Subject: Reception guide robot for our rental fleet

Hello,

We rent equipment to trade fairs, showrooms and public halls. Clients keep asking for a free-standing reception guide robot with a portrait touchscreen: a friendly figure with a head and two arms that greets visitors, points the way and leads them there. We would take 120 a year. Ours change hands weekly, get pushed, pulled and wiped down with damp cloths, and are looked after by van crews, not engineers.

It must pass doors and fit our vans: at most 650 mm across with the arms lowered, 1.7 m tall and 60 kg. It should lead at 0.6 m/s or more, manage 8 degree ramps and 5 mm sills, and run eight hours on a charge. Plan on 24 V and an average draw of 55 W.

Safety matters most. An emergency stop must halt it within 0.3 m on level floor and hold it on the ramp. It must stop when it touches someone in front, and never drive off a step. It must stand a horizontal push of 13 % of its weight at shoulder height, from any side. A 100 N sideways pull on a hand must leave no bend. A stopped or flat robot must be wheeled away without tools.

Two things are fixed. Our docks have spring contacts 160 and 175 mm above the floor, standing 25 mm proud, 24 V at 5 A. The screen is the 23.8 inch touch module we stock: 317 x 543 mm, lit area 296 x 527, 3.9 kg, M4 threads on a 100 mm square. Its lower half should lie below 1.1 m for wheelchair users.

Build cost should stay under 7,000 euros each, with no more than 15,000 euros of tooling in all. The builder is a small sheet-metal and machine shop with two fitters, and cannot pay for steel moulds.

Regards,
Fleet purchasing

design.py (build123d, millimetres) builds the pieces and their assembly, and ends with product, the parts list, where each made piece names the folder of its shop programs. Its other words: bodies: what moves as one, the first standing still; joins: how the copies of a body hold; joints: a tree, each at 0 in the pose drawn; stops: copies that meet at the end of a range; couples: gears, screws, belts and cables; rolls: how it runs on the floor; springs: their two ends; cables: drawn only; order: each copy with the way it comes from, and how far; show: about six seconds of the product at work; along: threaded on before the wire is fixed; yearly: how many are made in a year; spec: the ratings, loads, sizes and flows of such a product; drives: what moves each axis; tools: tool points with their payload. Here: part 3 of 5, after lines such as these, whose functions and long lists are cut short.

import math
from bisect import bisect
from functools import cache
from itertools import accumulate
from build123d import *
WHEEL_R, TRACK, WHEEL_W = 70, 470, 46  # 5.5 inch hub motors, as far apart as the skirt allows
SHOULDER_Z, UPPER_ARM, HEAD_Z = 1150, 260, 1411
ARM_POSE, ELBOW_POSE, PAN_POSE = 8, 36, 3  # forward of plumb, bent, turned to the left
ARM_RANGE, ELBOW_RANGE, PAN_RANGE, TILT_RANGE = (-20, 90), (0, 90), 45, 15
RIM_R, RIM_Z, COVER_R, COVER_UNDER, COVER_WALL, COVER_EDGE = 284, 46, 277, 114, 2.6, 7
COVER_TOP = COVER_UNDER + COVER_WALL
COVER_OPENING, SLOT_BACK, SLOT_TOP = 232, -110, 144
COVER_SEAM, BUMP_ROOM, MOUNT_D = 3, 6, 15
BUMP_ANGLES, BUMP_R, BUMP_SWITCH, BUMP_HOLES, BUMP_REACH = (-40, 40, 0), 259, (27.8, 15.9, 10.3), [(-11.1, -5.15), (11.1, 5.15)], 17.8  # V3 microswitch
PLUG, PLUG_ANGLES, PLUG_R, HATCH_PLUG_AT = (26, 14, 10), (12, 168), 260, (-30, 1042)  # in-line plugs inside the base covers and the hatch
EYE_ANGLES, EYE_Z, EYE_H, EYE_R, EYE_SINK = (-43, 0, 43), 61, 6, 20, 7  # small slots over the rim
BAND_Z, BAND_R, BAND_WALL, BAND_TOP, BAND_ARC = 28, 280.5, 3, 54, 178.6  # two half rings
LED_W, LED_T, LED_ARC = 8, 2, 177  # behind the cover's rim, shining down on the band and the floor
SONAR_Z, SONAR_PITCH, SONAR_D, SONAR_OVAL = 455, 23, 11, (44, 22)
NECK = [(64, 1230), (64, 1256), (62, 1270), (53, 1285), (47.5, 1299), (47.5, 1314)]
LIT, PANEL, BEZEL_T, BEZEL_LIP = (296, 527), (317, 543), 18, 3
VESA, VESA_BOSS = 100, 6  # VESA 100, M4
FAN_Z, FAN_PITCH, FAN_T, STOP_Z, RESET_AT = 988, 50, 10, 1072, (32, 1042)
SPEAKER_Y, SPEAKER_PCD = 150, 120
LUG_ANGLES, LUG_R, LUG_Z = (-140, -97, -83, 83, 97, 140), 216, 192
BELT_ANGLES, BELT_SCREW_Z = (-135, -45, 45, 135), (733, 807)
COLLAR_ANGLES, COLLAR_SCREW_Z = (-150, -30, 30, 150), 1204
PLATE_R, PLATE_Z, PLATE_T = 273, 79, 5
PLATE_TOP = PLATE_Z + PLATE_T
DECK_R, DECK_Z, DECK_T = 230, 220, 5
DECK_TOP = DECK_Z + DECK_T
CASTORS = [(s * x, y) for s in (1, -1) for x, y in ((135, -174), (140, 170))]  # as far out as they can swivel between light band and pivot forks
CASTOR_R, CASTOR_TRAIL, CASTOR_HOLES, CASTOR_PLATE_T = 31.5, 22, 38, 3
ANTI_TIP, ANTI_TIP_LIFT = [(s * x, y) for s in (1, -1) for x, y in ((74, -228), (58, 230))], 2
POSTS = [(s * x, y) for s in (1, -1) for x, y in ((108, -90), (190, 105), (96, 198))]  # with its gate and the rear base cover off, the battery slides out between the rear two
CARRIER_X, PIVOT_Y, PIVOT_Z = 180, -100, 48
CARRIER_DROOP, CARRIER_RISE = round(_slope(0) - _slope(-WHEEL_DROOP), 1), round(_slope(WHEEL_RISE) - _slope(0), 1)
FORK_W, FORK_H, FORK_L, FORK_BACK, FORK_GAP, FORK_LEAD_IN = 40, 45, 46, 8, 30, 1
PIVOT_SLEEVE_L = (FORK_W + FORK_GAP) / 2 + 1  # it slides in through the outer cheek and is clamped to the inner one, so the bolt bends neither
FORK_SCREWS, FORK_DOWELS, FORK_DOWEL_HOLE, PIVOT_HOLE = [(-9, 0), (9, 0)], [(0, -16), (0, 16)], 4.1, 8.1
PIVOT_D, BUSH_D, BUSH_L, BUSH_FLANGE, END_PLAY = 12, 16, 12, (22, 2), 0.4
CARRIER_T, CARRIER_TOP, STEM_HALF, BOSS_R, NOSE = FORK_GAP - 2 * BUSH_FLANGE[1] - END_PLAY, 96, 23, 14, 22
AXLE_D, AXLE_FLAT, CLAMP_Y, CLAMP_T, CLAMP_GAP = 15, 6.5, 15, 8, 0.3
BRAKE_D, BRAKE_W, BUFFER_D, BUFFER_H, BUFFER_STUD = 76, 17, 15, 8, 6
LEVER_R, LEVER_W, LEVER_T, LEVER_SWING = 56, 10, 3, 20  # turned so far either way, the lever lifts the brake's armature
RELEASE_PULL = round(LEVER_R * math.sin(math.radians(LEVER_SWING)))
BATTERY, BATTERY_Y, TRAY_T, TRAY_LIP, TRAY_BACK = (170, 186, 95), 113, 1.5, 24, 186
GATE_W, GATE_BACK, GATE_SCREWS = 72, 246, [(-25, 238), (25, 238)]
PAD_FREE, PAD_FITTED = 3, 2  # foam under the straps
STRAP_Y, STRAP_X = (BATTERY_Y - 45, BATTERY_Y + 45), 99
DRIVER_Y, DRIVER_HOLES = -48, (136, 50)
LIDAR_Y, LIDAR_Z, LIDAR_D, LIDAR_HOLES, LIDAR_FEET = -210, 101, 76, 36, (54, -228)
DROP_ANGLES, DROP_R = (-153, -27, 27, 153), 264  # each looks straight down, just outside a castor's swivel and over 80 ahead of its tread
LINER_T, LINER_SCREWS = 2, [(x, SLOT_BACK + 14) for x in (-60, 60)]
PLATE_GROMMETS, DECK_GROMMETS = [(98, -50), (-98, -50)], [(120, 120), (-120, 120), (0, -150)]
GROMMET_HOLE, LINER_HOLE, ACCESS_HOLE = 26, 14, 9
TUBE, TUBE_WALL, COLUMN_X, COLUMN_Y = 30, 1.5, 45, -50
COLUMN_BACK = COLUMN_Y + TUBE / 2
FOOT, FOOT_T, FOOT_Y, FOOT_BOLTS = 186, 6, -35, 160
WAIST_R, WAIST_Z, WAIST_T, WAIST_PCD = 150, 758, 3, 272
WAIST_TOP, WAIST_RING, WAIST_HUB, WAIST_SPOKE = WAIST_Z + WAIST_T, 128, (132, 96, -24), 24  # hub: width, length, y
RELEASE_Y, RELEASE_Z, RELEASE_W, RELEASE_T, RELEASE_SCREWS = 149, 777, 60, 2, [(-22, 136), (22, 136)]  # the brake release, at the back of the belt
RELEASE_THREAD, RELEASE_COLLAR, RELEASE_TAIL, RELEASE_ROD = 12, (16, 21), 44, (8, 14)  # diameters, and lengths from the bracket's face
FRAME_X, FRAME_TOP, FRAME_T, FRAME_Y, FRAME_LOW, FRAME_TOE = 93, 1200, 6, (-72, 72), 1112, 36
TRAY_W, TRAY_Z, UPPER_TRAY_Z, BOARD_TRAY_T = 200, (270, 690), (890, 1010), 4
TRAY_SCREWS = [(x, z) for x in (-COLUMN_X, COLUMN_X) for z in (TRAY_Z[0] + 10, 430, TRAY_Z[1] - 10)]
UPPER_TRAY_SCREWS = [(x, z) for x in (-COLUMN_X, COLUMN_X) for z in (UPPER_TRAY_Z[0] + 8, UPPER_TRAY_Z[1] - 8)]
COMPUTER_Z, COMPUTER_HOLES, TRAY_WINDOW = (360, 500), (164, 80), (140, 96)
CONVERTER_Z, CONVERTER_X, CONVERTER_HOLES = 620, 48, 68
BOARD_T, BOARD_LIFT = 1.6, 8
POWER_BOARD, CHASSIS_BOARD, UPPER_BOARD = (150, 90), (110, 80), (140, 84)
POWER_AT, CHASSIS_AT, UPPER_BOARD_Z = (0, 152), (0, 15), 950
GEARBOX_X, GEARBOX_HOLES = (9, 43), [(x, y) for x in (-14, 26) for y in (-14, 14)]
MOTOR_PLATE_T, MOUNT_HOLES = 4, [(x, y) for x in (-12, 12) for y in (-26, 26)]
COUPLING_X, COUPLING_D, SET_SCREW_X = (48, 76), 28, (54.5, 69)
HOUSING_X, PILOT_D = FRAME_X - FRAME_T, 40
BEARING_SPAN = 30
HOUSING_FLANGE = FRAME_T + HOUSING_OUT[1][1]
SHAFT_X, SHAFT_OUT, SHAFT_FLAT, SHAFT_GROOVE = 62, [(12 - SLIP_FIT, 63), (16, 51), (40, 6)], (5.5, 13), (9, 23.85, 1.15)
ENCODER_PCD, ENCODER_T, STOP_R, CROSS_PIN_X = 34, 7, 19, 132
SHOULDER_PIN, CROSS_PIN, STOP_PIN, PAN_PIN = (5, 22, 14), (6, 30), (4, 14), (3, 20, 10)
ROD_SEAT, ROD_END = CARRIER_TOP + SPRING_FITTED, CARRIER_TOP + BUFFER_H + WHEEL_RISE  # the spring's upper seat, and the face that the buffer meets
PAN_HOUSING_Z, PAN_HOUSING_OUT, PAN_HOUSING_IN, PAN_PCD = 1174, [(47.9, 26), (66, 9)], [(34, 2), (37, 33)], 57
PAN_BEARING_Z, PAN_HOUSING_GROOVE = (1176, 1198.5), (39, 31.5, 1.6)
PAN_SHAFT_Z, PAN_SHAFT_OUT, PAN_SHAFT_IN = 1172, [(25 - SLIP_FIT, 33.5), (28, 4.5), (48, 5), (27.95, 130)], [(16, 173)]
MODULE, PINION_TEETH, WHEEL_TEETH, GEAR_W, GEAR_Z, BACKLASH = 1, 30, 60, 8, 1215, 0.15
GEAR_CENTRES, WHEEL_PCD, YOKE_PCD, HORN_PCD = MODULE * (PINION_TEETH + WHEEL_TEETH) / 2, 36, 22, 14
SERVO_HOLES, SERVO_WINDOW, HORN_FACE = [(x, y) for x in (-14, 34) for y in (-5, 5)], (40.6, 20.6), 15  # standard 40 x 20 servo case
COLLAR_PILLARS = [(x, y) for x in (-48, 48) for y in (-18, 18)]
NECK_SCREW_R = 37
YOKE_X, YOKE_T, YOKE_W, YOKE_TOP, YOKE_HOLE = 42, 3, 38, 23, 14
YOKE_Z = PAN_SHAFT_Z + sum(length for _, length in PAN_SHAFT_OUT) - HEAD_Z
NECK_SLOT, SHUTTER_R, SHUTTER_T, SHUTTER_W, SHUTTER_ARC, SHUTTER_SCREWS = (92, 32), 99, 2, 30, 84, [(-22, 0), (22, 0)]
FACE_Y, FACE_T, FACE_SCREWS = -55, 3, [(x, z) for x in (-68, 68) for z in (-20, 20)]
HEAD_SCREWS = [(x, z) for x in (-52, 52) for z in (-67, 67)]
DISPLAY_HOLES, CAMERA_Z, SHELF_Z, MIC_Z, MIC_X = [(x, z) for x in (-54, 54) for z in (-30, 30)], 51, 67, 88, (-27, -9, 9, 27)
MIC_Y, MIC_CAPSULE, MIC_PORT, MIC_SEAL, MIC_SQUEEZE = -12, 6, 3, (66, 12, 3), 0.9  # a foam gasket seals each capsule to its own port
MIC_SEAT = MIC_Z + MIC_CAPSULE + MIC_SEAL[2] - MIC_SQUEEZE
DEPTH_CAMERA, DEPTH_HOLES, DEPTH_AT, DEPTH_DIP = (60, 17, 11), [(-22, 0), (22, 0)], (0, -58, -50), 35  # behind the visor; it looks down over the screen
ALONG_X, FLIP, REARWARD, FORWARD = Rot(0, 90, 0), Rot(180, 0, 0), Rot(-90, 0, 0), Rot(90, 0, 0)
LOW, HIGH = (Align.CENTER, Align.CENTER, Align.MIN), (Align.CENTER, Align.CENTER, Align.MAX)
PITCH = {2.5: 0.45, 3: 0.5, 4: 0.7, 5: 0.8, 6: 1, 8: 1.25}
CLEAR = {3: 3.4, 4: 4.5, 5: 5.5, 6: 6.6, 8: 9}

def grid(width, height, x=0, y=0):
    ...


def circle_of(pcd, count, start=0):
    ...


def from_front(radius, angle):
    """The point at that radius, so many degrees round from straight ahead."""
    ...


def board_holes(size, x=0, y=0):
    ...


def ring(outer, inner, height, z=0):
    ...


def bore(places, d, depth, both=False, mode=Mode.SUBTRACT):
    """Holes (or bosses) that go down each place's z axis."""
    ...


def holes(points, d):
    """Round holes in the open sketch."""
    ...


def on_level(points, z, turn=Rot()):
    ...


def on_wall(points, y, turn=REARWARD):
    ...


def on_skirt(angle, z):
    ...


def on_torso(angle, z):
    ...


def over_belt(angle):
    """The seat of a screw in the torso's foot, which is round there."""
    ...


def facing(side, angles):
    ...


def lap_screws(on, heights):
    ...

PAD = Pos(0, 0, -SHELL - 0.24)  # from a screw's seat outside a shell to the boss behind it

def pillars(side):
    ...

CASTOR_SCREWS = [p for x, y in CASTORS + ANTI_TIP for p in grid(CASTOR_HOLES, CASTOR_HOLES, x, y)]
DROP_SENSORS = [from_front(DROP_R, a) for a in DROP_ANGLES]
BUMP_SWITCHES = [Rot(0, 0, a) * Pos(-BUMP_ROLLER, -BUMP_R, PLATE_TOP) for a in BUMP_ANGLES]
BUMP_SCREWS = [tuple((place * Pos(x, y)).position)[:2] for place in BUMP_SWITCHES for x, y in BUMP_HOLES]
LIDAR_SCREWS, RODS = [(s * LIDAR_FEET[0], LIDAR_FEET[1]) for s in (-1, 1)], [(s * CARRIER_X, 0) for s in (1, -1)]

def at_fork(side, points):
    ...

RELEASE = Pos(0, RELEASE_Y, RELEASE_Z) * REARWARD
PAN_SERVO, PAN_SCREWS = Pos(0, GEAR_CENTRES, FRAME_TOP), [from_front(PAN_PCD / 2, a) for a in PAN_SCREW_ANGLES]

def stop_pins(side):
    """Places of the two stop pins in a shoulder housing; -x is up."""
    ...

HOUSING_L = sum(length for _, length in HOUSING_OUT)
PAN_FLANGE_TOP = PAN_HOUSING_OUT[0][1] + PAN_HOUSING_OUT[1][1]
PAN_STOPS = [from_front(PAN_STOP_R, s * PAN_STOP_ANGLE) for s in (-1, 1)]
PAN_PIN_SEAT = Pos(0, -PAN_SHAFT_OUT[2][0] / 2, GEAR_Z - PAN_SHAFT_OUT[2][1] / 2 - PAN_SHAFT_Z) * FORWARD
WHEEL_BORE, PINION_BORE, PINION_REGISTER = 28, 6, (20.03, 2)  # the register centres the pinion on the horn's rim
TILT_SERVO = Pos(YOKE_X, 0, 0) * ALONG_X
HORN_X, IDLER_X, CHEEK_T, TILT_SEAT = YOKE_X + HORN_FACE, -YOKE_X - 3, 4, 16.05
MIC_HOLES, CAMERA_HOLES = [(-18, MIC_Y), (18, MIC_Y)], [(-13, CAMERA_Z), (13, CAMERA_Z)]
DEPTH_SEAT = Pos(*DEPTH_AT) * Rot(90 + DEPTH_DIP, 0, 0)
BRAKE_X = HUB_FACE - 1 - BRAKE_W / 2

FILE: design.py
@cache
def make_light_strip():
    with BuildPart() as part:
        with BuildSketch(Plane.XZ):
            with Locations((BAND_R - BAND_WALL - 0.02, BAND_TOP)):
                Rectangle(LED_T, LED_W, align=(Align.MAX, Align.MAX))
        revolve(axis=Axis.Z, revolution_arc=LED_ARC)
    return part.part


@cache
def make_speaker():
    with BuildPart() as part:
        with BuildSketch(Plane.XZ):
            Polygon((0, 8), (14, 12), (48, 0), (65, 0), (65, 2), (52, 2), (28, 26), (35, 26), (35, 46), (0, 46), align=None)
        revolve(axis=Axis.Z)
        bore(on_level(circle_of(SPEAKER_PCD, 4, 45), 2), 3.5, 2)
    return part.part


@cache
def make_sonar_pair():
    with BuildPart() as part:
        Box(44, 20, 6, align=LOW)
        bore(on_level([(s * SONAR_PITCH / 2, 0) for s in (-1, 1)], 0), SONAR_D, 12, mode=Mode.ADD)
    return part.part


@cache
def make_rear_sonar():
    with BuildPart() as part:
        Cylinder(11, 1.5, align=LOW)
        Cylinder(8.95, 18, align=HIGH)
    return part.part


@cache
def make_main_switch():
    with BuildPart() as part:
        Cylinder(11.5, 2, align=LOW)
        Cylinder(8, 5, align=LOW)
        Cylinder(10, 18, align=HIGH)
    return part.part


@cache
def make_charging_socket():
    with BuildPart() as part:
        Cylinder(5, 2, align=LOW)
        Cylinder(4, 8, align=HIGH)
        Cylinder(3.25, 13, align=HIGH)
        bore([Pos(0, 0, 2)], 5.6, 9)
    return part.part


@cache
def make_stop_button():
    with BuildPart() as part:
        with BuildSketch(Plane.XZ):
            Polygon((0, -45), (10, -45), (10, -14), (11, -14), (11, 0), (15, 0), (15, 5), (9, 6), (9, 11), (20, 13), (20, 18), (14, 22), (0, 24), align=None)
        revolve(axis=Axis.Z)
    return part.part


@cache
def make_reset_button():
    with BuildPart() as part:
        Cylinder(7.5, 2, align=LOW)
        Cylinder(4.5, 3.5, align=LOW)
        Cylinder(6, 18, align=HIGH)
    return part.part


@cache
def make_dock_receiver():
    with BuildPart() as part:
        Cylinder(6.5, 1.5, align=LOW)
        Cylinder(5.15, 12, align=HIGH)
    return part.part


@cache
def make_fan():
    with BuildPart() as part:
        with BuildSketch():
            RectangleRounded(60, 60, 4)
            Circle(28.5, mode=Mode.SUBTRACT)
            holes(grid(FAN_PITCH, FAN_PITCH), 3.4)
        extrude(amount=FAN_T)
        Cylinder(13, FAN_T - 1, align=LOW)
        with PolarLocations(0, 2):
            Box(58, 3, 2, align=LOW, rotation=(0, 0, 45))
            Box(58, 3, 2, align=LOW, rotation=(0, 0, -45))
    return part.part


@cache
def make_touch_panel():
    with BuildPart() as part:
        with BuildSketch(Plane.XY.offset(-BEZEL_LIP)):
            RectangleRounded(*PANEL, 5)
        extrude(amount=BEZEL_LIP - BEZEL_T)
        with BuildSketch(Plane.XY.offset(-BEZEL_LIP)):
            RectangleRounded(*LIT, 3)
        extrude(amount=BEZEL_LIP - 0.5)
        with Locations((0, 0, -BEZEL_T)):
            Box(VESA + 20, VESA + 20, VESA_BOSS, align=HIGH)
        bore(on_level(grid(VESA, VESA), -BEZEL_T - VESA_BOSS, FLIP), 4, 9)
    return part.part


@cache
def make_gearmotor():
    """5840 worm gearbox with its motor hanging down, which is +x."""
    near, far = GEARBOX_X
    with BuildPart() as part:
        with BuildSketch(Plane.XY.offset(near)):
            with Locations((9, 0)):
                RectangleRounded(58, 40, 4)
        extrude(amount=far - near)
        bore([Pos(38 + 57, 0, (near + far) / 2) * ALONG_X], 31, 57, mode=Mode.ADD)
        bore([Pos(0, 0, far)], 8.05, 14)
        bore([Pos(0, 0, far - 9.95)], 12.1, 4.1)
        bore(on_level(GEARBOX_HOLES, far), 4, 8)
    return part.part


@cache
def make_gearmotor_shaft():
    far = GEARBOX_X[1]
    with BuildPart() as part:
        bore([Pos(0, 0, far + 18)], 8, 30, mode=Mode.ADD)
        bore([Pos(0, 0, far - 10)], 12, 4, mode=Mode.ADD)
        with Locations((5.5, 0, far + 18)):
            Box(4, 8, 13, align=HIGH, mode=Mode.SUBTRACT)
    return part.part


@cache
def make_slip_coupling():
    near, far = COUPLING_X
    with BuildPart() as part:
        add(ring(COUPLING_D, 8.02, far - near, near))
        bore([Pos(0, 0, far)], 12.02, far - SHAFT_X + 1)
        bore([Pos(COUPLING_D / 2, 0, z) * ALONG_X for z in SET_SCREW_X], 4, COUPLING_D / 2)
    return part.part


@cache
def make_encoder_head():
    with BuildPart() as part:
        add(ring(39.5, 21, ENCODER_T))
        bore(on_level(circle_of(ENCODER_PCD, 2), ENCODER_T), 3.2, ENCODER_T)
    return part.part


@cache
def make_servo():
    """The ears lie on z = 0, the output is on the z axis."""
    with BuildPart() as part:
        with Locations((10, 0, -27)):
            Box(40, 20, 37, align=LOW)
        with BuildSketch():
            with Locations((10, 0)):
                RectangleRounded(55, 18, 2)
            holes(SERVO_HOLES, CLEAR[3])
        extrude(amount=2.5)
        bore([Pos(0, 0, 10)], 6.05, 8)
        bore([Pos(0, 0, 5.05)], 9.1, 3.1)
    return part.part


@cache
def make_servo_horn():
    with BuildPart() as part:
        bore([Pos(0, 0, HORN_FACE)], 20, 4, mode=Mode.ADD)
        bore([Pos(0, 0, HORN_FACE)], 6, 12, mode=Mode.ADD)
        bore([Pos(0, 0, 5)], 9, 3, mode=Mode.ADD)
        bore(on_level(circle_of(HORN_PCD, 4), HORN_FACE), 3, 4)
    return part.part


@cache
def make_face_display():
    with BuildPart() as part:
        Box(121, 76, 7, align=LOW)
        bore(on_level(DISPLAY_HOLES, 0, FLIP), 3, 5)
    return part.part


@cache
def make_camera():
    with BuildPart() as part:
        Box(34, 20, 6, align=LOW)
        Cylinder(7, 18, align=LOW)
        bore(on_level([(x, 0) for x, _ in CAMERA_HOLES], 0, FLIP), 3, 5)
    return part.part


@cache
def make_depth_camera():
    with BuildPart() as part:
        with BuildSketch():
            RectangleRounded(*DEPTH_CAMERA[:2], 3)
        extrude(amount=DEPTH_CAMERA[2])
        bore(on_level([(-20, 0), (0, 0), (20, 0)], DEPTH_CAMERA[2]), 7, 0.5)
        bore(on_level(DEPTH_HOLES, 0, FLIP), 3, 5)
    return part.part


@cache
def make_microphone_seal():
    with BuildPart() as part:
        Box(*MIC_SEAL, align=HIGH)
        bore(on_level([(x, 0) for x in MIC_X], 0), MIC_PORT, MIC_SEAL[2])
    return part.part


@cache
def make_microphone_array():
    with BuildPart() as part:
        Box(70, 22, 1.6, align=LOW)
        bore(on_level([(x, 0) for x in MIC_X], MIC_CAPSULE), 6, 5, mode=Mode.ADD)
        bore(on_level([(x, 0) for x, _ in MIC_HOLES], 2), 3.2, 2)
    return part.part


# ================================================================ where each copy goes, and in which order
AT, PIECES, BODIES, JOINS = {}, {}, {"chassis": []}, []
UP, DOWN, FRONT, BACK = (0, 0, 1), (0, 0, -1), (0, -1, 0), (0, 1, 0)
WHITE, BLACK, ZINC, ALLOY = "white paint", "black paint", "zinc steel", "aluminium"
STEEL, TURNING, BENDING, MILLING = "mild steel S235", "free-cutting steel 11SMnPb30", "aluminium 5052-H32", "aluminium 6061-T6"


def made(name, material, finish, **more):
    PIECES[name] = {"folder": name.lower().replace(" ", "_"), "material": material, "finish": finish, **more}


def bought(name, what, material=None, finish=None, grams=None, **more):
    PIECES[name] = {"bought": what, **{k: v for k, v in (("material", material), ("finish", finish), ("grams", grams)) if v}, **more}


def thread(d, start, end, male=False, pitch=None):
    return {"male": male, "d": d, "pitch": pitch or PITCH[d], "from": list(start), "to": list(end)}


def tapped_at(points, d, z0, z1):
    return [thread(d, (x, y, z0), (x, y, z1)) for x, y in points]


def fit(name, places=Pos(), body_="chassis"):
    """Adds copies of a piece, and gives their names."""
    known = AT.setdefault(name, [])
    places = places if isinstance(places, list) else [places]
    names = [f"{name}-{len(known) + k + 1}" for k in range(len(places))]
    known += places
    BODIES.setdefault(body_, []).extend(names)
    return names


def way_of(place, local=UP):
    return [round(v, 4) for v in (Rot(*place.orientation) * Pos(*local)).position]


def put(names, way=None, travel=60, **more):
    return [{"put": names, **({"from": list(way), "travel": travel} if way else {}), **more}]


def axial(names, travel, local=UP):
    """Steps for copies that each go in along their own axis."""
    ways = {}
    for name in names:
        piece, _, number = name.rpartition("-")
        ways.setdefault(tuple(way_of(AT[piece][int(number) - 1], local)), []).append(name)
    return [step for way, same in ways.items() for step in put(same, way, travel)]


def screws(name, kind, d, length, places, body_="chassis", finish=None, travel=None):
    bought(name, f"{kind} {'' if kind == 'TAPPING' else 'M'}{d}x{length}", finish=finish)
    return axial(fit(name, places, body_), travel or length + 4)


def group(name, steps, way, travel=60, **more):
    return [{"group": name, "steps": steps}, *put(["@" + name], way, travel, **more)]


def join(firsts, seconds, how):
    JOINS.extend([a, b, how] for a, b in zip(firsts, seconds * len(firsts) if len(seconds) == 1 else seconds))
    return firsts


def inserts(d, places, host, body_="chassis"):
    return axial(join(fit(f"Insert M{d}", places, body_), host, "press"), 12)


def bearing(name, place, outer_body, inner_body, housing, shaft, seat="press"):
    # Pressed seats are M7, and the r7 bushes sit in H7; both are drawn at their nominal sizes
    outer, inner = fit(f"{name} outer ring", place, outer_body), fit(f"{name} inner ring", place, inner_body)
    join(outer, housing, seat)
    if shaft:
        join(inner, shaft, "glue")
    return outer + inner


for name_ in ("Base cover", "Rear base cover", "Skirt front", "Skirt rear", "Torso front", "Torso rear"):
    made(name_, "ABS", WHITE)
for name_ in ("Sonar bezel", "Rear hatch", "Neck sleeve", "Head front", "Head rear", "Left arm front", "Left arm rear", "Right arm front", "Right arm rear", "Forearm"):
    made(name_, "PA12", WHITE)
for name_ in ("Collar", "Screen cowl", "Charging panel"):
    made(name_, "PA12", BLACK)
for name_ in ("Speaker ring", "Skirt lug", "Waist lug", "Skirt seam strip", "Torso seam strip", "Hatch frame", "Head frame", "Neck shutter"):
    made(name_, "PA12", "grey plastic")
for name_ in ("Base plate", "Pivot fork", "Axle clamp", "Battery tray", "Battery gate", "Battery strap", "Lidar bracket", "Release bracket", "Motor plate"):
    made(name_, STEEL, ZINC)
for name_ in ("Column foot", "Column tube", "Waist plate", "Shoulder frame", "Screen bracket"):
    made(name_, STEEL, BLACK)
for name_ in ("Deck", "Computer tray", "Controller tray", "Tilt yoke"):
    made(name_, BENDING, ALLOY)
for name_ in ("Wheel carrier", "Guide rod", "Shoulder housing", "Shoulder spacer", "Elbow hub", "Pan housing", "Pan spacer", "Pan shaft"):
    made(name_, MILLING, ALLOY)
for name_ in ("Shoulder shaft", "Elbow pin"):
    made(name_, "alloy steel 42CrMo4", ZINC)
for name_ in ("Power board", "Chassis controller", "Upper controller"):
    made(name_, "FR4", "green plastic")
made("Deck post", TURNING, ZINC)
made("Arm spine", "structural steel S355", ZINC)
made("Light diffuser", "acrylic", "#1e78ff plastic")
made("Waist belt", "ABS", "black plastic")
made("Slot liner", BENDING, "dark grey paint")
made("Screen bezel", "ABS", "black plastic")
made("Screen back", "ABS", "black plastic")
made("Visor", "acrylic", "#0c0c10 plastic")  # smoked, and clear to infrared
made("Charging strip", "brass C260", "nickel")
made("Wheel spring", "spring steel", "blackened steel")
made("Elbow spring", "spring steel", "blackened steel")
made("Pan wheel", "brass C360", "brass")  # greased
made("Pan pinion", TURNING, "steel")

HUB_MOTOR = "5.5 inch brushless hub motor 24 V 100 W, 5 N m, with Hall sensors, 1024-line encoder and spring-applied brake 4 N m with release lever"
CASTOR = "swivel castor 63 mm, ball bearing, 50 x 50 plate"
FIXED_CASTOR = "fixed castor 63 mm, 50 x 50 plate, 77 high"
PULL_CONTROL = "twist-to-lock pull control M12 with two Bowden cables and a normally closed contact 24 V 3 A"
GEARMOTOR = "5840 DC worm gear motor 24 V 10 W, 500:1, 8 rpm, 5 N m, with suppression capacitors"
SERVO = "bus servo 12 V 12 W, metal gears 250:1, 1.5 N m rated, 3 N m at 2 A, with magnetic encoder"
ENCODER = "magnetic absolute ring encoder 5 V, 12 mm bore"
bought("Hub motor stator", HUB_MOTOR, "steel", "steel", 1050)
bought("Hub motor rotor", HUB_MOTOR, "aluminium", BLACK, 700)
bought("Wheel brake", HUB_MOTOR, "steel", "blackened steel", 400)
bought("Brake lever", HUB_MOTOR, "steel", ZINC, 25)
bought("Release barrel", PULL_CONTROL, "steel", ZINC, 45, threads=[thread(RELEASE_THREAD, (0, 0, 0), (0, 0, -10), True, 1)])
bought("Release knob", PULL_CONTROL, "steel", "black plastic", 25)
bought("Release nut", "hexagon steel panel nut M12 x 1", "steel", ZINC, 2, threads=[thread(RELEASE_THREAD, (0, 0, 0), (0, 0, 3), pitch=1)])
bought("Tyre", HUB_MOTOR, "rubber", "black rubber", 200)
bought("Castor plate", CASTOR, "steel", ZINC, 55)
bought("Castor fork", CASTOR, "steel", ZINC, 90)
bought("Castor wheel", CASTOR, "polyurethane", "dark grey plastic", 75)
bought("Anti-tip fork", FIXED_CASTOR, "steel", ZINC, 90)
bought("Anti-tip wheel", FIXED_CASTOR, "polyurethane", "dark grey plastic", 75)
bought("Bumper mount", f"rubber mount {MOUNT_D} x {COVER_UNDER - PLATE_TOP}, 45 Shore A, with steel stud and socket M4", "rubber", "black rubber", 10,
       threads=[thread(4, (0, 0, 0), (0, 0, -BUFFER_STUD), True), thread(4, (0, 0, COVER_UNDER - PLATE_TOP), (0, 0, COVER_UNDER - PLATE_TOP - 9))])
bought("Bump switch", "V3 microswitch with long roller lever, normally closed, 24 V", "plastic", "black plastic", 7)
bought("Cover plug", "keyed and latched in-line plug, 8-way, 24 V 5 A, with adhesive foot", "plastic", "black plastic", 4)
bought("Carrier bush", f"flanged sintered bronze bush {PIVOT_D} x {BUSH_D} x {BUSH_L}", "bronze", "bronze", 10)
bought("Pivot sleeve", f"hardened and ground sleeve {PIVOT_HOLE} x {PIVOT_D} x {PIVOT_SLEEVE_L:g}", "steel", "steel", 17)
bought("Buffer", f"rubber buffer {BUFFER_D} x {BUFFER_H}, 70 Shore A, with a steel stud M4", "rubber", "black rubber", 4, threads=[thread(4, (0, 0, 0), (0, 0, -BUFFER_STUD), True)])
bought("Battery", "lithium battery pack 24 V 20 Ah, with protection board, thermistor and 25 A fuse", "plastic", "#1560bd plastic", 4000)
bought("Battery pad", "self-adhesive foam tape 20 x 3", "foam", "black rubber", 1)
bought("Wheel driver", "two-channel hub motor driver 24 V, 2 x 10 A, with encoder and stop inputs", "aluminium", BLACK, 350)
bought("Navigation computer", "fanless navigation computer 12 V 12 W, with inertial sensor", "aluminium", "dark grey paint", 650)
bought("Interface computer", "Android computer 12 V 8 W, with LVDS, amplifier and wireless", "plastic", "black plastic", 320)
bought("Converter 12 V", "DC-DC converter 24 V to 12 V 10 A", "aluminium", ALLOY, 190)
bought("Converter 5 V", "DC-DC converter 24 V to 5 V 5 A", "aluminium", ALLOY, 170)
bought("Lidar", "lidar scanner 5 V 2 W, 25 m", "plastic", "black plastic", 190, threads=tapped_at(grid(LIDAR_HOLES, LIDAR_HOLES), 3, 0, 6))
bought("Drop sensor", "infrared drop sensor 5 V", "plastic", "black plastic", 5)
bought("Infrared sensor", "infrared time-of-flight distance sensor 5 V", "plastic", "black plastic", 4)
bought("Light strip", f"side-emitting blue LED strip 24 V 3 W, {LED_W} wide, self-adhesive", "silicone", "#1e78ff plastic", 18)
bought("Speaker", "loudspeaker 130 mm, 4 ohm, 10 W", "steel", BLACK, 380)
bought("Sonar pair", "ultrasonic sensor 5 V, sender and receiver", "plastic", "black plastic", 12)
bought("Rear sonar", "ultrasonic sensor 5 V, 18 mm", "plastic", "black plastic", 10)
bought("Main switch", "round rocker switch 24 V 25 A, M20", "plastic", "black plastic", 12, threads=[thread(20, (0, 0, 0), (0, 0, -12), True, 1)])
bought("Switch nut", "panel nut M20 x 1", "plastic", "black plastic", 2, threads=[thread(20, (0, 0, 0), (0, 0, 3), pitch=1)])
bought("Charging socket", "JACK 5.5x2.1")
bought("Socket nut", "ISO4035 M8x1")
bought("Stop button", "latching mushroom emergency stop button 22 mm, normally closed, 24 V 3 A", "plastic", "red plastic", 45, threads=[thread(22, (0, 0, 0), (0, 0, -14), True, 1)])
bought("Stop button nut", "panel nut M22 x 1", "plastic", "black plastic", 3, threads=[thread(22, (0, 0, 0), (0, 0, 5), pitch=1)])
bought("Reset button", "momentary push button 12 mm, normally open, 24 V 2 A", "plastic", "#1560bd plastic", 6, threads=[thread(12, (0, 0, 0), (0, 0, -12), True, 1)])
bought("Reset button nut", "panel nut M12 x 1", "plastic", "black plastic", 1, threads=[thread(12, (0, 0, 0), (0, 0, 3), pitch=1)])
bought("Dock receiver", "infrared beacon receiver 5 V, 10 mm", "plastic", "black plastic", 3)
bought("Fan", "fan 60 x 10, 12 V 1 W", "plastic", "black plastic", 30)
bought("Touch panel", "23.8 inch touch display module 12 V 18 W, VESA 100", "steel", "#a9c6c4 plastic", 3900, threads=tapped_at(grid(VESA, VESA), 4, -BEZEL_T - VESA_BOSS, 9 - BEZEL_T - VESA_BOSS))
bought("Shoulder gearmotor", GEARMOTOR, "steel", ZINC, 340, threads=tapped_at(GEARBOX_HOLES, 4, GEARBOX_X[1], GEARBOX_X[1] - 8))
bought("Gearmotor shaft", GEARMOTOR, "steel", "steel", 15)
# The coupling's two hubs and its friction pack are drawn as one piece
bought("Slip coupling", "friction slip coupling 8 to 12 mm, set to 4.5 N m", "steel", "blackened steel", 95,
       threads=[thread(4, (COUPLING_D / 2, 0, z), (r, 0, z)) for z, r in zip(SET_SCREW_X, (4, 6))])
bought("Encoder head", ENCODER, "plastic", "black plastic", 10)
bought("Encoder ring", ENCODER, "steel", "steel", 7)
bought("Servo", SERVO, "aluminium", BLACK, 70)
bought("Servo horn", SERVO, "aluminium", ALLOY, 4, threads=tapped_at(circle_of(HORN_PCD, 4), 3, HORN_FACE, HORN_FACE - 4))
bought("Face display", "5 inch display 5 V 1.5 W", "plastic", "black plastic", 110, threads=tapped_at(DISPLAY_HOLES, 3, 0, 5))
bought("Camera", "USB camera module 5 V, 2 megapixels", "plastic", "black plastic", 12, threads=tapped_at([(x, 0) for x, _ in CAMERA_HOLES], 3, 0, 5))
bought("Depth camera", "USB depth camera module 5 V 2 W, 68 x 45 degrees, 0.25 to 2.5 m", "plastic", "black plastic", 25, threads=tapped_at(DEPTH_HOLES, 3, 0, 5))
bought("Microphone array", "four-microphone USB array 5 V", "plastic", "green plastic", 10)
bought("Microphone seal", "self-adhesive foam tape 12 x 3, punched", "foam", "black rubber", 0.3)
for name_ in ("Left trim line", "Right trim line"):
    bought(name_, "self-adhesive trim strip 10 x 1.5, cut to length", "rubber", "black rubber", 12)
for name_, size_ in (("Shoulder bearing", 6001), ("Pan bearing", 6805), ("Tilt bearing", 625)):
    bought(f"{name_} outer ring", f"BEARING {size_}")
    bought(f"{name_} inner ring", f"BEARING {size_}")
for name_, (d_, length_, stud_, grams_) in {"Cover standoff": (4, 30, 6, 9), "Motor standoff": (4, 40, 6, 12), "Board standoff": (3, BOARD_LIFT, 5, 1.5)}.items():
    bought(name_, f"hexagon spacer M{d_} x {length_}, male-female", "steel", ZINC, grams_,
           threads=[thread(d_, (0, 0, 0), (0, 0, -stud_), True), thread(d_, (0, 0, length_), (0, 0, length_ - min(length_ - 2, 10)))])
for name_, panel_ in (("Plate grommet", PLATE_T), ("Deck grommet", DECK_T), ("Waist grommet", WAIST_T)):
    bought(name_, f"cable grommet {GROMMET_HOLE} for {panel_} mm plate", "rubber", "black rubber", 2)
bought("Insert M3", "INSERT M3x5")
bought("Insert M4", "INSERT M4x6")
bought("Clinch nut", "CLINCH M6")
bought("Column nut", "ISO7040 M8")
bought("Fork nut", "ISO7040 M8")
bought("Pivot nut", "ISO7040 M5")
bought("Terminal nut", "ISO4032 M3")
bought("Terminal washer", "DIN137 M3")
bought("Terminal sleeve", "flanged brass compression limiter for M3, 5 x 3.5", "brass", "brass", 0.9)
bought("Ring lug", "crimp ring terminal M3", "copper", "nickel", 0.5)
bought("Shaft clip", "DIN6799 9")
bought("Set screw, thread lock", "ISO4026 M4x8")
for name_, (d_, length_, *_) in {"Shoulder stop pin": SHOULDER_PIN, "Cross pin": CROSS_PIN, "Stop pin": STOP_PIN, "Dowel": STOP_PIN, "Pan pin": PAN_PIN}.items():
    bought(name_, f"hardened dowel pin ISO 8734, {d_} m6 x {length_}", "steel", "steel", round(0.00617 * d_ * d_ * length_, 1))
bought("Friction washer", "friction lining washer 10.5 x 20 x 2", "bakelite", "dark grey plastic", 0.8)
bought("Thrust washer", "ISO7089 M10")
bought("Bolt sleeve", "spacer 6.4 x 10 x 30", "steel", ZINC, 11)
# The head's leads have board plugs of 12 across at most; they are threaded one by one, and the grommet is put round them
bought("Neck grommet", f"slit cable grommet {YOKE_HOLE} for {YOKE_T} mm plate", "rubber", "black rubber", 0.3)
bought("Liner grommet", f"cable grommet {LINER_HOLE} for {LINER_T} mm plate", "rubber", "black rubber", 0.5)
bought("End washer", "large washer 5.3 x 20 x 1.5", "steel", ZINC, 3.4)
bought("Elbow plug", "silicone plug for a 22 mm hole", "silicone", "white rubber", 1.6)
bought("Pivot spacer", "spacer 5.3 x 8 x 3", "steel", ZINC, 0.7)
bought("Shaft circlip", "circlip DIN 471 25 x 1.2", "spring steel", "blackened steel", 2, flexible=True)
bought("Housing circlip", "circlip DIN 472 37 x 1.5", "spring steel", "blackened steel", 4, flexible=True)

SIDES = {"left": (1, Rot()), "right": (-1, Rot(0, 0, 180))}
order, joints, stops, springs, couples, drives, wheels, tools = [], [], [], [], [], [], [], []


def hinge(name, on, at, axis, range_=None, **more):
    joints.append({"name": name, "type": "hinge", "on": on, "moves": name, "at": list(at), "axis": list(axis), **({"range": list(range_)} if range_ else {}), **more})


def grommets(name, points, z):
    return put(fit(name, on_level(points, z)), UP, 20)


def board_on_standoffs(name, place, size):
    """place: the middle of the face that carries it."""
    feet = [place * Pos(x, y) for x, y in board_holes(size)]
    return (axial(fit("Board standoff", feet), 20) + axial(fit(name, place * Pos(0, 0, BOARD_LIFT)), 30)
            + screws("Board screw", "ISO4762", 3, 6, [f * Pos(0, 0, BOARD_LIFT + BOARD_T) for f in feet], travel=30))


# ---------------------------------------------------------------- base plate, castors and sprung wheels
order += put(fit("Base plate", Pos(0, 0, PLATE_Z))) + grommets("Plate grommet", PLATE_GROMMETS, PLATE_Z)
order += put(fit("Drop sensor", [Rot(0, 0, a) * Pos(0, -DROP_R, PLATE_Z) * FLIP for a in DROP_ANGLES]), DOWN, 20)
order += screws("Drop sensor screw", "ISO4762", 3, 14, on_level(DROP_SENSORS, PLATE_Z - 10, FLIP))
for k_, (x_, y_) in enumerate(CASTORS, 1):
    fork_, roller_ = f"castor {k_} swivel", f"castor {k_} wheel"
    hub_ = (x_, y_ + CASTOR_TRAIL, CASTOR_R)
    order += put(fit("Castor plate", Pos(x_, y_)) + fit("Castor fork", Pos(x_, y_), fork_) + fit("Castor wheel", Pos(*hub_) * ALONG_X, roller_), DOWN, 30)
    hinge(fork_, "chassis", (x_, y_, PLATE_Z - 5), UP)
    hinge(roller_, fork_, hub_, (1, 0, 0))
    wheels.append([roller_, f"Castor wheel-{k_}"])
for k_, (x_, y_) in enumerate(ANTI_TIP, 1):
    roller_, hub_ = f"anti-tip wheel {k_}", (x_, y_, CASTOR_R + ANTI_TIP_LIFT)
    order += put(fit("Anti-tip fork", Pos(x_, y_)) + fit("Anti-tip wheel", Pos(*hub_) * ALONG_X, roller_), DOWN, 30)
    hinge(roller_, "chassis", hub_, (1, 0, 0))
order += screws("Castor screw, thread lock", "ISO7380", 5, 8, on_level(CASTOR_SCREWS, PLATE_Z - CASTOR_PLATE_T, FLIP))
order += put(fit("Deck post", on_level(POSTS, PLATE_TOP)), UP, 30) + screws("Post screw, thread lock", "ISO4762", 6, 16, on_level(POSTS, PLATE_Z, FLIP))
order += put(fit("Bumper mount", on_level(pillars(-1), PLATE_TOP)) + fit("Cover standoff", on_level(pillars(1), PLATE_TOP)), UP, 30)
order += put(fit("Bump switch", BUMP_SWITCHES), UP, 20) + screws("Bump switch screw", "ISO4762", 3, 14, on_level(BUMP_SCREWS, PLATE_TOP + BUMP_SWITCH[2]))

for side_, (s_, turn_) in SIDES.items():
    swing_, wheel_, lever_, x_ = f"{side_} suspension", f"{side_} wheel", f"{side_} brake lever", s_ * CARRIER_X
    along = lambda x: Pos(x_, PIVOT_Y, PIVOT_Z) * turn_ * ALONG_X * Pos(0, 0, x)
    fork_ = fit("Pivot fork", Pos(x_, PIVOT_Y, PLATE_Z) * turn_ * Rot(0, 0, 90) * FLIP)
    dowels_ = join(fit("Dowel", on_level(at_fork(s_, FORK_DOWELS), PLATE_Z - FORK_BACK + 0.5)), fork_, "press")
    order += group(f"{side_} fork", put(fork_) + put(dowels_, UP, 15), DOWN, 20) + screws("Fork screw, thread lock", "ISO4762", 6, 12, on_level(at_fork(s_, FORK_SCREWS), PLATE_TOP))
    carrier_, buffer_ = fit("Wheel carrier", Pos(x_, 0, 0), swing_), fit("Buffer", Pos(x_, 0, CARRIER_TOP), swing_)
    bushes_ = join(fit("Carrier bush", [along(CARRIER_T / 2), along(-CARRIER_T / 2) * FLIP], swing_), carrier_, "press")
    axle_ = turn_ * Pos(0, 0, WHEEL_R) * ALONG_X
    motor_ = fit("Hub motor stator", axle_, swing_) + fit("Hub motor rotor", axle_, wheel_) + fit("Tyre", axle_, wheel_) + fit("Wheel brake", axle_, swing_) + fit("Brake lever", axle_, lever_)
    clamp_z = WHEEL_R - AXLE_FLAT - CLAMP_T
    clamp_ = join(fit("Axle clamp", Pos(x_, 0, clamp_z), swing_), motor_[:1], "clamp")
    order += group(f"{side_} wheel unit", put(carrier_) + axial(bushes_, 15) + put(buffer_, UP, 15) + put(motor_, DOWN, 40) + put(clamp_, DOWN, 20)
                   + screws("Axle screw, thread lock", "ISO4762", 6, 20, on_level([(x_, y) for y in (-CLAMP_Y, CLAMP_Y)], clamp_z, FLIP), swing_), DOWN, 110)
    order += axial(fit("Pivot sleeve", along(-FORK_GAP / 2)), 40)
    order += screws("Fork bolt", "ISO4762", 8, 55, along(PIVOT_SLEEVE_L - FORK_GAP / 2)) + axial(fit("Fork nut", along(-FORK_W / 2) * FLIP), 20)
    coil_ = fit("Wheel spring", Pos(x_, 0, CARRIER_TOP))
    order += put(coil_, UP, 30)
    springs.append({"copy": coil_[0], "from": ["chassis", [x_, 0, ROD_SEAT]], "to": [swing_, [x_, 0, CARRIER_TOP]]})
    hinge(swing_, "chassis", (x_, PIVOT_Y, PIVOT_Z), (1, 0, 0), (-CARRIER_DROOP, CARRIER_RISE))
    stops += [{"joint": swing_, "at": -CARRIER_DROOP, "between": carrier_ + fork_}, {"joint": swing_, "at": CARRIER_RISE, "between": buffer_ + fit("Guide rod", Pos(x_, 0, ROD_END))}]
    hinge(wheel_, swing_, (s_ * TRACK / 2, 0, WHEEL_R), (1, 0, 0))
    hinge(lever_, swing_, (s_ * BRAKE_X, 0, WHEEL_R), (-1, 0, 0), (0, LEVER_SWING))
    couples.append({"follows": lever_, "drive": "brake release", "ratio": LEVER_SWING / RELEASE_PULL, "cable": True})
    drives.append({"joint": wheel_, "by": motor_[:2], "rated": 5, "peak": 10, "speed": 573, "brake": True})
    wheels.insert(0, [wheel_, motor_[2]])

# ---------------------------------------------------------------- battery tray, driver, slot liner and deck
order += put(fit("Battery tray", Pos(0, BATTERY_Y, PLATE_TOP)), UP, 150)
for y_ in STRAP_Y:
    strap_ = fit("Battery strap", Pos(0, y_, PLATE_TOP))
    order += group(f"strap {y_}", put(strap_) + put(join(fit("Battery pad", Pos(0, y_, PLATE_TOP + TRAY_T + BATTERY[2] + PAD_FITTED)), strap_, "glue"), DOWN, 110), UP, 150)
order += screws("Chassis screw, thread lock", "ISO4762", 4, 8, on_level([(s * STRAP_X, y) for s in (-1, 1) for y in STRAP_Y], PLATE_TOP + 2 * TRAY_T))
order += put(fit("Wheel driver", Pos(0, DRIVER_Y, PLATE_TOP)), UP, 150) + screws("Chassis screw, thread lock", "ISO4762", 4, 8, on_level(grid(*DRIVER_HOLES, 0, DRIVER_Y), PLATE_TOP + 2))
order += group("liner unit", put(fit("Slot liner")) + put(fit("Liner grommet", Pos(0, SLOT_BACK, LIDAR_Z) * REARWARD), BACK, 10), UP, 150)
order += screws("Chassis screw, thread lock", "ISO4762", 4, 8, on_level(LINER_SCREWS, PLATE_TOP + LINER_T))

steps_ = put(fit("Deck", Pos(0, 0, DECK_Z))) + grommets("Deck grommet", DECK_GROMMETS, DECK_Z)
steps_ += put(["Guide rod-1", "Guide rod-2"], DOWN, 20) + screws("Post screw, thread lock", "ISO4762", 6, 16, on_level(RODS, DECK_TOP))
for a_ in LUG_ANGLES:
    lug_ = fit("Skirt lug", Rot(0, 0, a_))
    steps_ += group(f"lug {a_}", put(lug_) + inserts(4, [on_skirt(a_, LUG_Z) * PAD, Pos(*from_front(LUG_R, a_), DECK_Z)], lug_), DOWN, 20)
steps_ += screws("Lug screw", "ISO4762", 4, 12, on_level([from_front(LUG_R, a) for a in LUG_ANGLES], DECK_TOP))

# ---------------------------------------------------------------- column, MIG welded in a fixture
foot_, tubes_ = fit("Column foot", Pos(0, FOOT_Y, DECK_TOP)), fit("Column tube", on_level([(-COLUMN_X, COLUMN_Y), (COLUMN_X, COLUMN_Y)], 0))
waist_, frame_ = fit("Waist plate", Pos(0, 0, WAIST_Z)), fit("Shoulder frame")
for plate_ in (foot_, waist_, frame_):
    join(tubes_, plate_, "weld")
bolts_ = grid(FOOT_BOLTS, FOOT_BOLTS, 0, FOOT_Y)
steps_ += group("column", put(foot_) + put(tubes_, UP, 30) + put(waist_, UP, 460) + put(frame_, UP, 110), UP, 30)
steps_ += screws("Column bolt", "ISO4762", 8, 25, on_level(bolts_, DECK_TOP + FOOT_T)) + axial(fit("Column nut", on_level(bolts_, DECK_Z, FLIP)), 15)
order += group("deck and column", steps_, UP, 60) + screws("Post screw, thread lock", "ISO4762", 6, 16, on_level(POSTS, DECK_TOP))
order += grommets("Waist grommet", [(-18, 5), (18, 5)], WAIST_Z)
order += board_on_standoffs("Power board", Pos(*POWER_AT, DECK_TOP), POWER_BOARD) + board_on_standoffs("Chassis controller", Pos(*CHASSIS_AT, DECK_TOP + FOOT_T), CHASSIS_BOARD)

TRAY = Plane((0, COLUMN_BACK, 0), x_dir=(-1, 0, 0), z_dir=BACK).location  # on the column's back: its y is up
TRAY_FACE = TRAY * Pos(0, 0, BOARD_TRAY_T)
order += axial(fit("Computer tray", TRAY) + fit("Controller tray", TRAY), 200)
order += screws("Tray screw", "TAPPING", 4.2, 13, [TRAY_FACE * Pos(x, z) for x, z in TRAY_SCREWS + UPPER_TRAY_SCREWS])
order += axial(fit("Navigation computer", TRAY_FACE * Pos(0, COMPUTER_Z[0])) + fit("Interface computer", TRAY_FACE * Pos(0, COMPUTER_Z[1]))
               + fit("Converter 12 V", TRAY_FACE * Pos(-CONVERTER_X, CONVERTER_Z)) + fit("Converter 5 V", TRAY_FACE * Pos(CONVERTER_X, CONVERTER_Z)), 200)
order += screws("Case screw, thread lock", "ISO4762", 3, 6, [TRAY_FACE * Pos(x, z, 2) for x, z in [p for z in COMPUTER_Z for p in grid(*COMPUTER_HOLES, 0, z)]
                                                               + [(s * CONVERTER_X + t * CONVERTER_HOLES / 2, CONVERTER_Z) for s in (-1, 1) for t in (-1, 1)]])
order += board_on_standoffs("Upper controller", TRAY_FACE * Pos(0, UPPER_BOARD_Z), UPPER_BOARD)
lugs_ = []
for a_ in BELT_ANGLES:
    lug_ = fit("Waist lug", Rot(0, 0, a_))
    order += group(f"waist lug {a_}", put(lug_) + inserts(4, [on_skirt(a_, BELT_SCREW_Z[0]) * PAD, over_belt(a_) * PAD], lug_), (*from_front(1, a_), 0), 30)
    lugs_ += lug_
order += screws("Chassis screw, thread lock", "ISO4762", 4, 8, on_level([from_front(WAIST_PCD / 2, a) for a in BELT_ANGLES], WAIST_TOP + 4))
order += put(fit("Release bracket"), UP, 20) + screws("Bracket screw, thread lock", "ISO4762", 4, 6, on_level(RELEASE_SCREWS, WAIST_TOP + RELEASE_T))
belt_ = fit("Waist belt")
join(lugs_, belt_, "glue")
order += put(belt_, UP, 500)
release_ = fit("Release barrel", RELEASE) + fit("Release knob", RELEASE, "brake release")
order += put(release_, BACK, 80) + axial(fit("Release nut", RELEASE * Pos(0, 0, -RELEASE_T) * FLIP), 50)
joints.append({"name": "brake release", "type": "slide", "on": "chassis", "moves": "brake release", "at": list(RELEASE.position), "axis": list(BACK), "range": [0, RELEASE_PULL], "holds_by": release_})
stops += [{"joint": "brake release", "at": end, "between": release_} for end in (0, RELEASE_PULL)]

# ---------------------------------------------------------------- shoulders
SWING = Pos(0, 0, SHOULDER_Z) * Rot(-ARM_POSE, 0, 0)
ELBOW = SWING * Pos(0, 0, -UPPER_ARM)

for side_, (s_, turn_) in SIDES.items():
    arm_, out_, in_ = f"{side_} shoulder", (s_, 0, 0), (-s_, 0, 0)
    fixed = lambda x: Pos(0, 0, SHOULDER_Z) * turn_ * ALONG_X * Pos(0, 0, x)
    turning = lambda x: SWING * turn_ * ALONG_X * Pos(0, 0, x)
    motor_, plate_x = fit("Shoulder gearmotor", fixed(0)) + fit("Gearmotor shaft", turning(0), arm_), GEARBOX_X[1] + MOTOR_PLATE_T
    set_screw = lambda k, flat: axial(fit("Set screw, thread lock", turning(SET_SCREW_X[k]) * Pos(flat + 8, 0, 0) * ALONG_X, arm_), 14)
    order += group(f"{side_} shoulder motor", put(motor_) + put(fit("Motor plate", fixed(GEARBOX_X[1])), out_, 30)
                   + screws("Drive screw, thread lock", "ISO4762", 4, 10, [fixed(plate_x) * Pos(x, y) for x, y in GEARBOX_HOLES])
                   + put(fit("Slip coupling", turning(0), arm_), out_, 20) + set_screw(0, 3.5)
                   + axial(fit("Motor standoff", [fixed(plate_x) * Pos(x, y) for x, y in MOUNT_HOLES]), 12), BACK, 130)
    housing_, shaft_ = fit("Shoulder housing", fixed(HOUSING_X)), fit("Shoulder shaft", turning(SHAFT_X), arm_)
    pins_ = join(fit("Shoulder stop pin", [fixed(HOUSING_X + HOUSING_L - SHOULDER_PIN[2]) * Pos(x, y) for x, y in stop_pins(s_)]), housing_, "press")
    encoder_ = fit("Encoder head", fixed(HOUSING_X - ENCODER_T)) + join(fit("Encoder ring", turning(HOUSING_X - ENCODER_T), arm_), shaft_, "glue")
    order += group(f"{side_} shoulder shaft", put(housing_) + put(pins_, out_, 18)
                   + put(bearing("Shoulder bearing", fixed(HOUSING_X + BEARING_SPAN), "chassis", arm_, housing_, shaft_), in_, 40)
                   + put(fit("Shoulder spacer", fixed(HOUSING_X + 8)), in_, 32)
                   + put(bearing("Shoulder bearing", fixed(HOUSING_X), "chassis", arm_, housing_, shaft_), in_, 14) + put(shaft_, out_, 75)
                   + axial(join(fit("Cross pin", turning(CROSS_PIN_X) * Pos(7, 0, 0) * Rot(0, -90, 0), arm_), shaft_, "press"), 20)
                   + axial(fit("Shaft clip", turning(HOUSING_X - 1.1), arm_), 30, (-1, 0, 0)) + put(encoder_, in_, 30)
                   + screws("Encoder screw", "ISO7380", 3, 12, [fixed(HOUSING_X - ENCODER_T) * Pos(x, y) * FLIP for x, y in circle_of(ENCODER_PCD, 2)]), out_, 40)
    order += screws("Housing screw, thread lock", "ISO4762", 4, 20, [fixed(HOUSING_X + HOUSING_FLANGE) * Pos(x, y) for x, y in MOUNT_HOLES]) + set_screw(1, SHAFT_FLAT[0])
    hinge(arm_, "chassis", (s_ * (HOUSING_X + 4 + BEARING_SPAN / 2), 0, SHOULDER_Z), (-1, 0, 0), [a - ARM_POSE for a in ARM_RANGE])
    drives.append({"joint": arm_, "by": motor_, "rated": 3, "peak": 4.5, "speed": 45})

# ---------------------------------------------------------------- neck and head
PAN = Rot(0, 0, PAN_POSE)
HEAD = Pos(0, 0, HEAD_Z) * PAN
PINION = PAN_SERVO * Rot(0, 0, 180 / PINION_TEETH * (PINION_TEETH // 2 % 2 == 0) - PAN_POSE * WHEEL_TEETH / PINION_TEETH)
housing_, shaft_ = fit("Pan housing", Pos(0, 0, PAN_HOUSING_Z)), fit("Pan shaft", Pos(0, 0, PAN_SHAFT_Z) * PAN, "pan")
order += group("pan unit", put(housing_) + put(join(fit("Stop pin", on_level(PAN_STOPS, GEAR_Z - 1 - STOP_PIN[1])), housing_, "press"), UP, 12)
               + put(bearing("Pan bearing", Pos(0, 0, PAN_BEARING_Z[0]), "chassis", "pan", housing_, shaft_), UP, 45)
               + put(fit("Pan spacer", Pos(0, 0, PAN_BEARING_Z[0] + 7)), UP, 40)
               + put(bearing("Pan bearing", Pos(0, 0, PAN_BEARING_Z[1]), "chassis", "pan", housing_, shaft_), UP, 22)
               + put(fit("Housing circlip", Pos(0, 0, PAN_BEARING_Z[1] + 7)), UP, 14) + put(shaft_, UP, 50)
               + put(fit("Shaft circlip", Pos(0, 0, PAN_BEARING_Z[0] - 1.2), "pan"), DOWN, 10), UP, 40)
order += screws("Pan screw, thread lock", "ISO4762", 3, 12, on_level(PAN_SCREWS, PAN_HOUSING_Z + PAN_FLANGE_TOP))
order += axial(join(fit("Pan pin", Pos(0, 0, PAN_SHAFT_Z) * PAN * PAN_PIN_SEAT * Pos(0, 0, -PAN_PIN[2]), "pan"), shaft_, "press"), 14)
pan_servo = fit("Servo", PAN_SERVO) + fit("Servo horn", PINION, "pan pinion")
order += put(pan_servo, UP, 50) + screws("Case screw, thread lock", "ISO4762", 3, 6, [PAN_SERVO * Pos(x, y, 2.5) for x, y in SERVO_HOLES])
order += put(fit("Pan pinion", PINION * Pos(0, 0, HORN_FACE - PINION_REGISTER[1]), "pan pinion"), UP, 20)
order += screws("Pan screw, thread lock", "ISO4762", 3, 12, [PINION * Pos(x, y, HORN_FACE + GEAR_W) for x, y in circle_of(HORN_PCD, 4)], "pan pinion")
order += put(fit("Pan wheel", PAN * Pos(0, 0, GEAR_Z), "pan"), UP, 140)
order += screws("Pan screw, thread lock", "ISO4762", 3, 12, [PAN * Pos(x, y, GEAR_Z + GEAR_W) for x, y in circle_of(WHEEL_PCD, 3, 90)], "pan")
collar_ = fit("Collar")
order += group("collar unit", put(collar_) + inserts(4, [on_torso(a, COLLAR_SCREW_Z) * PAD for a in COLLAR_ANGLES], collar_), UP, 160)
order += screws("Collar screw, thread lock", "ISO4762", 3, 35, on_level(COLLAR_PILLARS, NECK[0][1]))
order += put(fit("Neck sleeve"), UP, 130) + screws("Shell screw", "TAPPING", 2.9, 13, on_level(circle_of(2 * NECK_SCREW_R, 3, -90), NECK[0][1] + 3))
order += group("yoke", put(fit("Tilt yoke", HEAD, "pan")) + put(fit("Neck grommet", HEAD * Pos(0, 0, YOKE_Z), "pan"), UP, 10) + put(fit("Neck shutter", HEAD, "pan"), DOWN, 10)
               + screws("Shell screw", "TAPPING", 2.9, 13, [HEAD * Pos(x, y, YOKE_Z + YOKE_T) for x, y in SHUTTER_SCREWS], "pan"), UP, 45)
order += screws("Neck screw, thread lock", "ISO4762", 3, 8, [HEAD * Pos(x, y, YOKE_Z + YOKE_T) for x, y in circle_of(YOKE_PCD, 4, 45)], "pan")
tilt_servo = fit("Servo", HEAD * TILT_SERVO, "pan") + fit("Servo horn", HEAD * TILT_SERVO, "tilt")
order += put(tilt_servo, way_of(HEAD * TILT_SERVO), 40) + screws("Case screw, thread lock", "ISO4762", 3, 6, [HEAD * TILT_SERVO * Pos(x, y, 2.5) for x, y in SERVO_HOLES], "pan")
cradle_, nose_, ear_ = fit("Head frame", HEAD, "tilt"), way_of(HEAD, FRONT), way_of(HEAD, (-1, 0, 0))
face = lambda x, z, y=FACE_Y, turn=FORWARD: HEAD * Pos(x, y, z) * turn
order += group("face", put(cradle_) + put(fit("Face display", face(0, 0), "tilt") + fit("Camera", face(0, CAMERA_Z), "tilt"), nose_, 20)
               + screws("Module screw", "ISO4762", 3, 6, [face(x, z, FACE_Y + FACE_T, REARWARD) for x, z in DISPLAY_HOLES + CAMERA_HOLES], "tilt")
               + axial(fit("Depth camera", HEAD * DEPTH_SEAT, "tilt"), 20)
               + screws("Module screw", "ISO4762", 3, 6, [HEAD * DEPTH_SEAT * Pos(x, y, -FACE_T) * FLIP for x, y in DEPTH_HOLES], "tilt")
               + put(fit("Microphone array", HEAD * Pos(0, MIC_Y, MIC_Z), "tilt"), UP, 20)
               + screws("Shell screw", "TAPPING", 2.9, 13, [HEAD * Pos(x, y, MIC_Z + 1.6) for x, y in MIC_HOLES], "tilt"), nose_, 60)
order += screws("Neck screw, thread lock", "ISO4762", 3, 8, [HEAD * Pos(HORN_X + CHEEK_T, 0, 0) * ALONG_X * Pos(x, y) for x, y in circle_of(HORN_PCD, 4)], "tilt")
idler = lambda x: HEAD * Pos(x, 0, 0) * Rot(0, -90, 0)
order += put(fit("Pivot spacer", idler(-YOKE_X), "pan"), ear_, 20) + put(bearing("Tilt bearing", idler(IDLER_X), "tilt", "pan", cradle_, None, "glue"), ear_, 15)
order += screws("Pivot screw", "ISO7380", 5, 20, idler(IDLER_X - 5), "pan") + axial(fit("Pivot nut", idler(YOKE_T - YOKE_X) * FLIP, "pan"), 12)
front_ = fit("Head front", HEAD, "tilt")
order += group("head front", put(front_) + inserts(3, [HEAD * p for p in on_wall(HEAD_SCREWS, 0) + on_wall(FACE_SCREWS, FACE_Y)], front_, "tilt")
               + put(join(fit("Microphone seal", HEAD * Pos(0, MIC_Y, MIC_SEAT), "tilt"), front_, "glue"), DOWN, 12)
               + put(join(fit("Visor", HEAD, "tilt"), front_, "glue"), nose_, 70), way_of(HEAD, (0, -0.96, 0.28)), 110)
order += screws("Neck screw, thread lock", "ISO4762", 3, 8, [face(x, z, FACE_Y + FACE_T, REARWARD) for x, z in FACE_SCREWS], "tilt")
order += put(fit("Head rear", HEAD, "tilt"), path=[way_of(HEAD, (0, 5, 0)), way_of(HEAD, (0, 70, 22))]) + screws("Neck screw, thread lock", "ISO4762", 3, 8, [HEAD * p for p in on_wall(HEAD_SCREWS, 3)], "tilt")
hinge("pan", "chassis", (0, 0, FRAME_TOP - 10), UP, (-PAN_RANGE - PAN_POSE, PAN_RANGE - PAN_POSE))
hinge("pan pinion", "chassis", PAN_SERVO.position, UP)
couples.append({"follows": "pan pinion", "drive": "pan", "ratio": -WHEEL_TEETH / PINION_TEETH, "between": ["Pan pinion-1", "Pan wheel-1"]})
hinge("tilt", "pan", HEAD.position, way_of(HEAD, (1, 0, 0)), (-TILT_RANGE, TILT_RANGE))
drives += [{"joint": "pan", "by": pan_servo, "rated": 2.7, "peak": 5.4, "speed": 60}, {"joint": "tilt", "by": tilt_servo, "rated": 1.5, "peak": 3, "speed": 40}]

# ---------------------------------------------------------------- battery, lidar and base covers: all come off with the deck in place
order += put(fit("Battery", Pos(0, BATTERY_Y, PLATE_TOP + TRAY_T)), BACK, 250) + put(fit("Battery gate", Pos(0, 0, PLATE_TOP)), BACK, 50)
order += screws("Chassis screw, thread lock", "ISO4762", 4, 8, on_level(GATE_SCREWS, PLATE_TOP + TRAY_T))
order += group("lidar unit", put(fit("Lidar bracket", Pos(0, LIDAR_Y, PLATE_TOP))) + put(fit("Lidar", Pos(0, LIDAR_Y, LIDAR_Z)), UP, 20)
               + screws("Module screw", "ISO4762", 3, 6, on_level(grid(LIDAR_HOLES, LIDAR_HOLES, 0, LIDAR_Y), LIDAR_Z - TRAY_T, FLIP)), FRONT, 100)
order += screws("Bracket screw, thread lock", "ISO4762", 4, 6, on_level(LIDAR_SCREWS, PLATE_TOP + TRAY_T))
for s_, name_ in ((-1, "Base cover"), (1, "Rear base cover")):
    cover_ = fit(name_)
    band_ = join(fit("Light diffuser", Rot(0, 0, 90 * s_ - BAND_ARC / 2)), cover_, "glue")
    steps_ = put(cover_) + group(f"{name_} light", put(band_) + put(join(fit("Light strip", Rot(0, 0, 90 * s_ - LED_ARC / 2)), band_, "glue"), UP, 15), DOWN, 30)
    steps_ += axial(join(fit("Cover plug", Rot(0, 0, facing(s_, PLUG_ANGLES)[0]) * Pos(0, -PLUG_R, COVER_UNDER) * FLIP), cover_, "glue"), 20)
    if s_ < 0:
        steps_ += axial(join(fit("Infrared sensor", [Rot(0, 0, a) for a in EYE_ANGLES]), cover_, "glue"), 30, BACK)
    order += group(f"{name_} unit", steps_, (0, s_, 0), 280) + screws("Cover screw", "ISO7380", 4, 10, on_level(pillars(s_), COVER_TOP), finish=WHITE)


# ---------------------------------------------------------------- skirt, torso and screen
def seam_strips(name, on, heights, shell):
    """Steps that bond both strips into a front half."""
    steps, seats = [], lap_screws(on, heights)
    for k, (side, (_, turn)) in enumerate(SIDES.items()):
        strip = join(fit(name, turn), shell, "glue")
        steps += group(f"{side} {name}", put(strip) + inserts(4, [s * PAD for s in seats[2 * k:2 * k + 2]], strip), BACK, 40)
    return steps
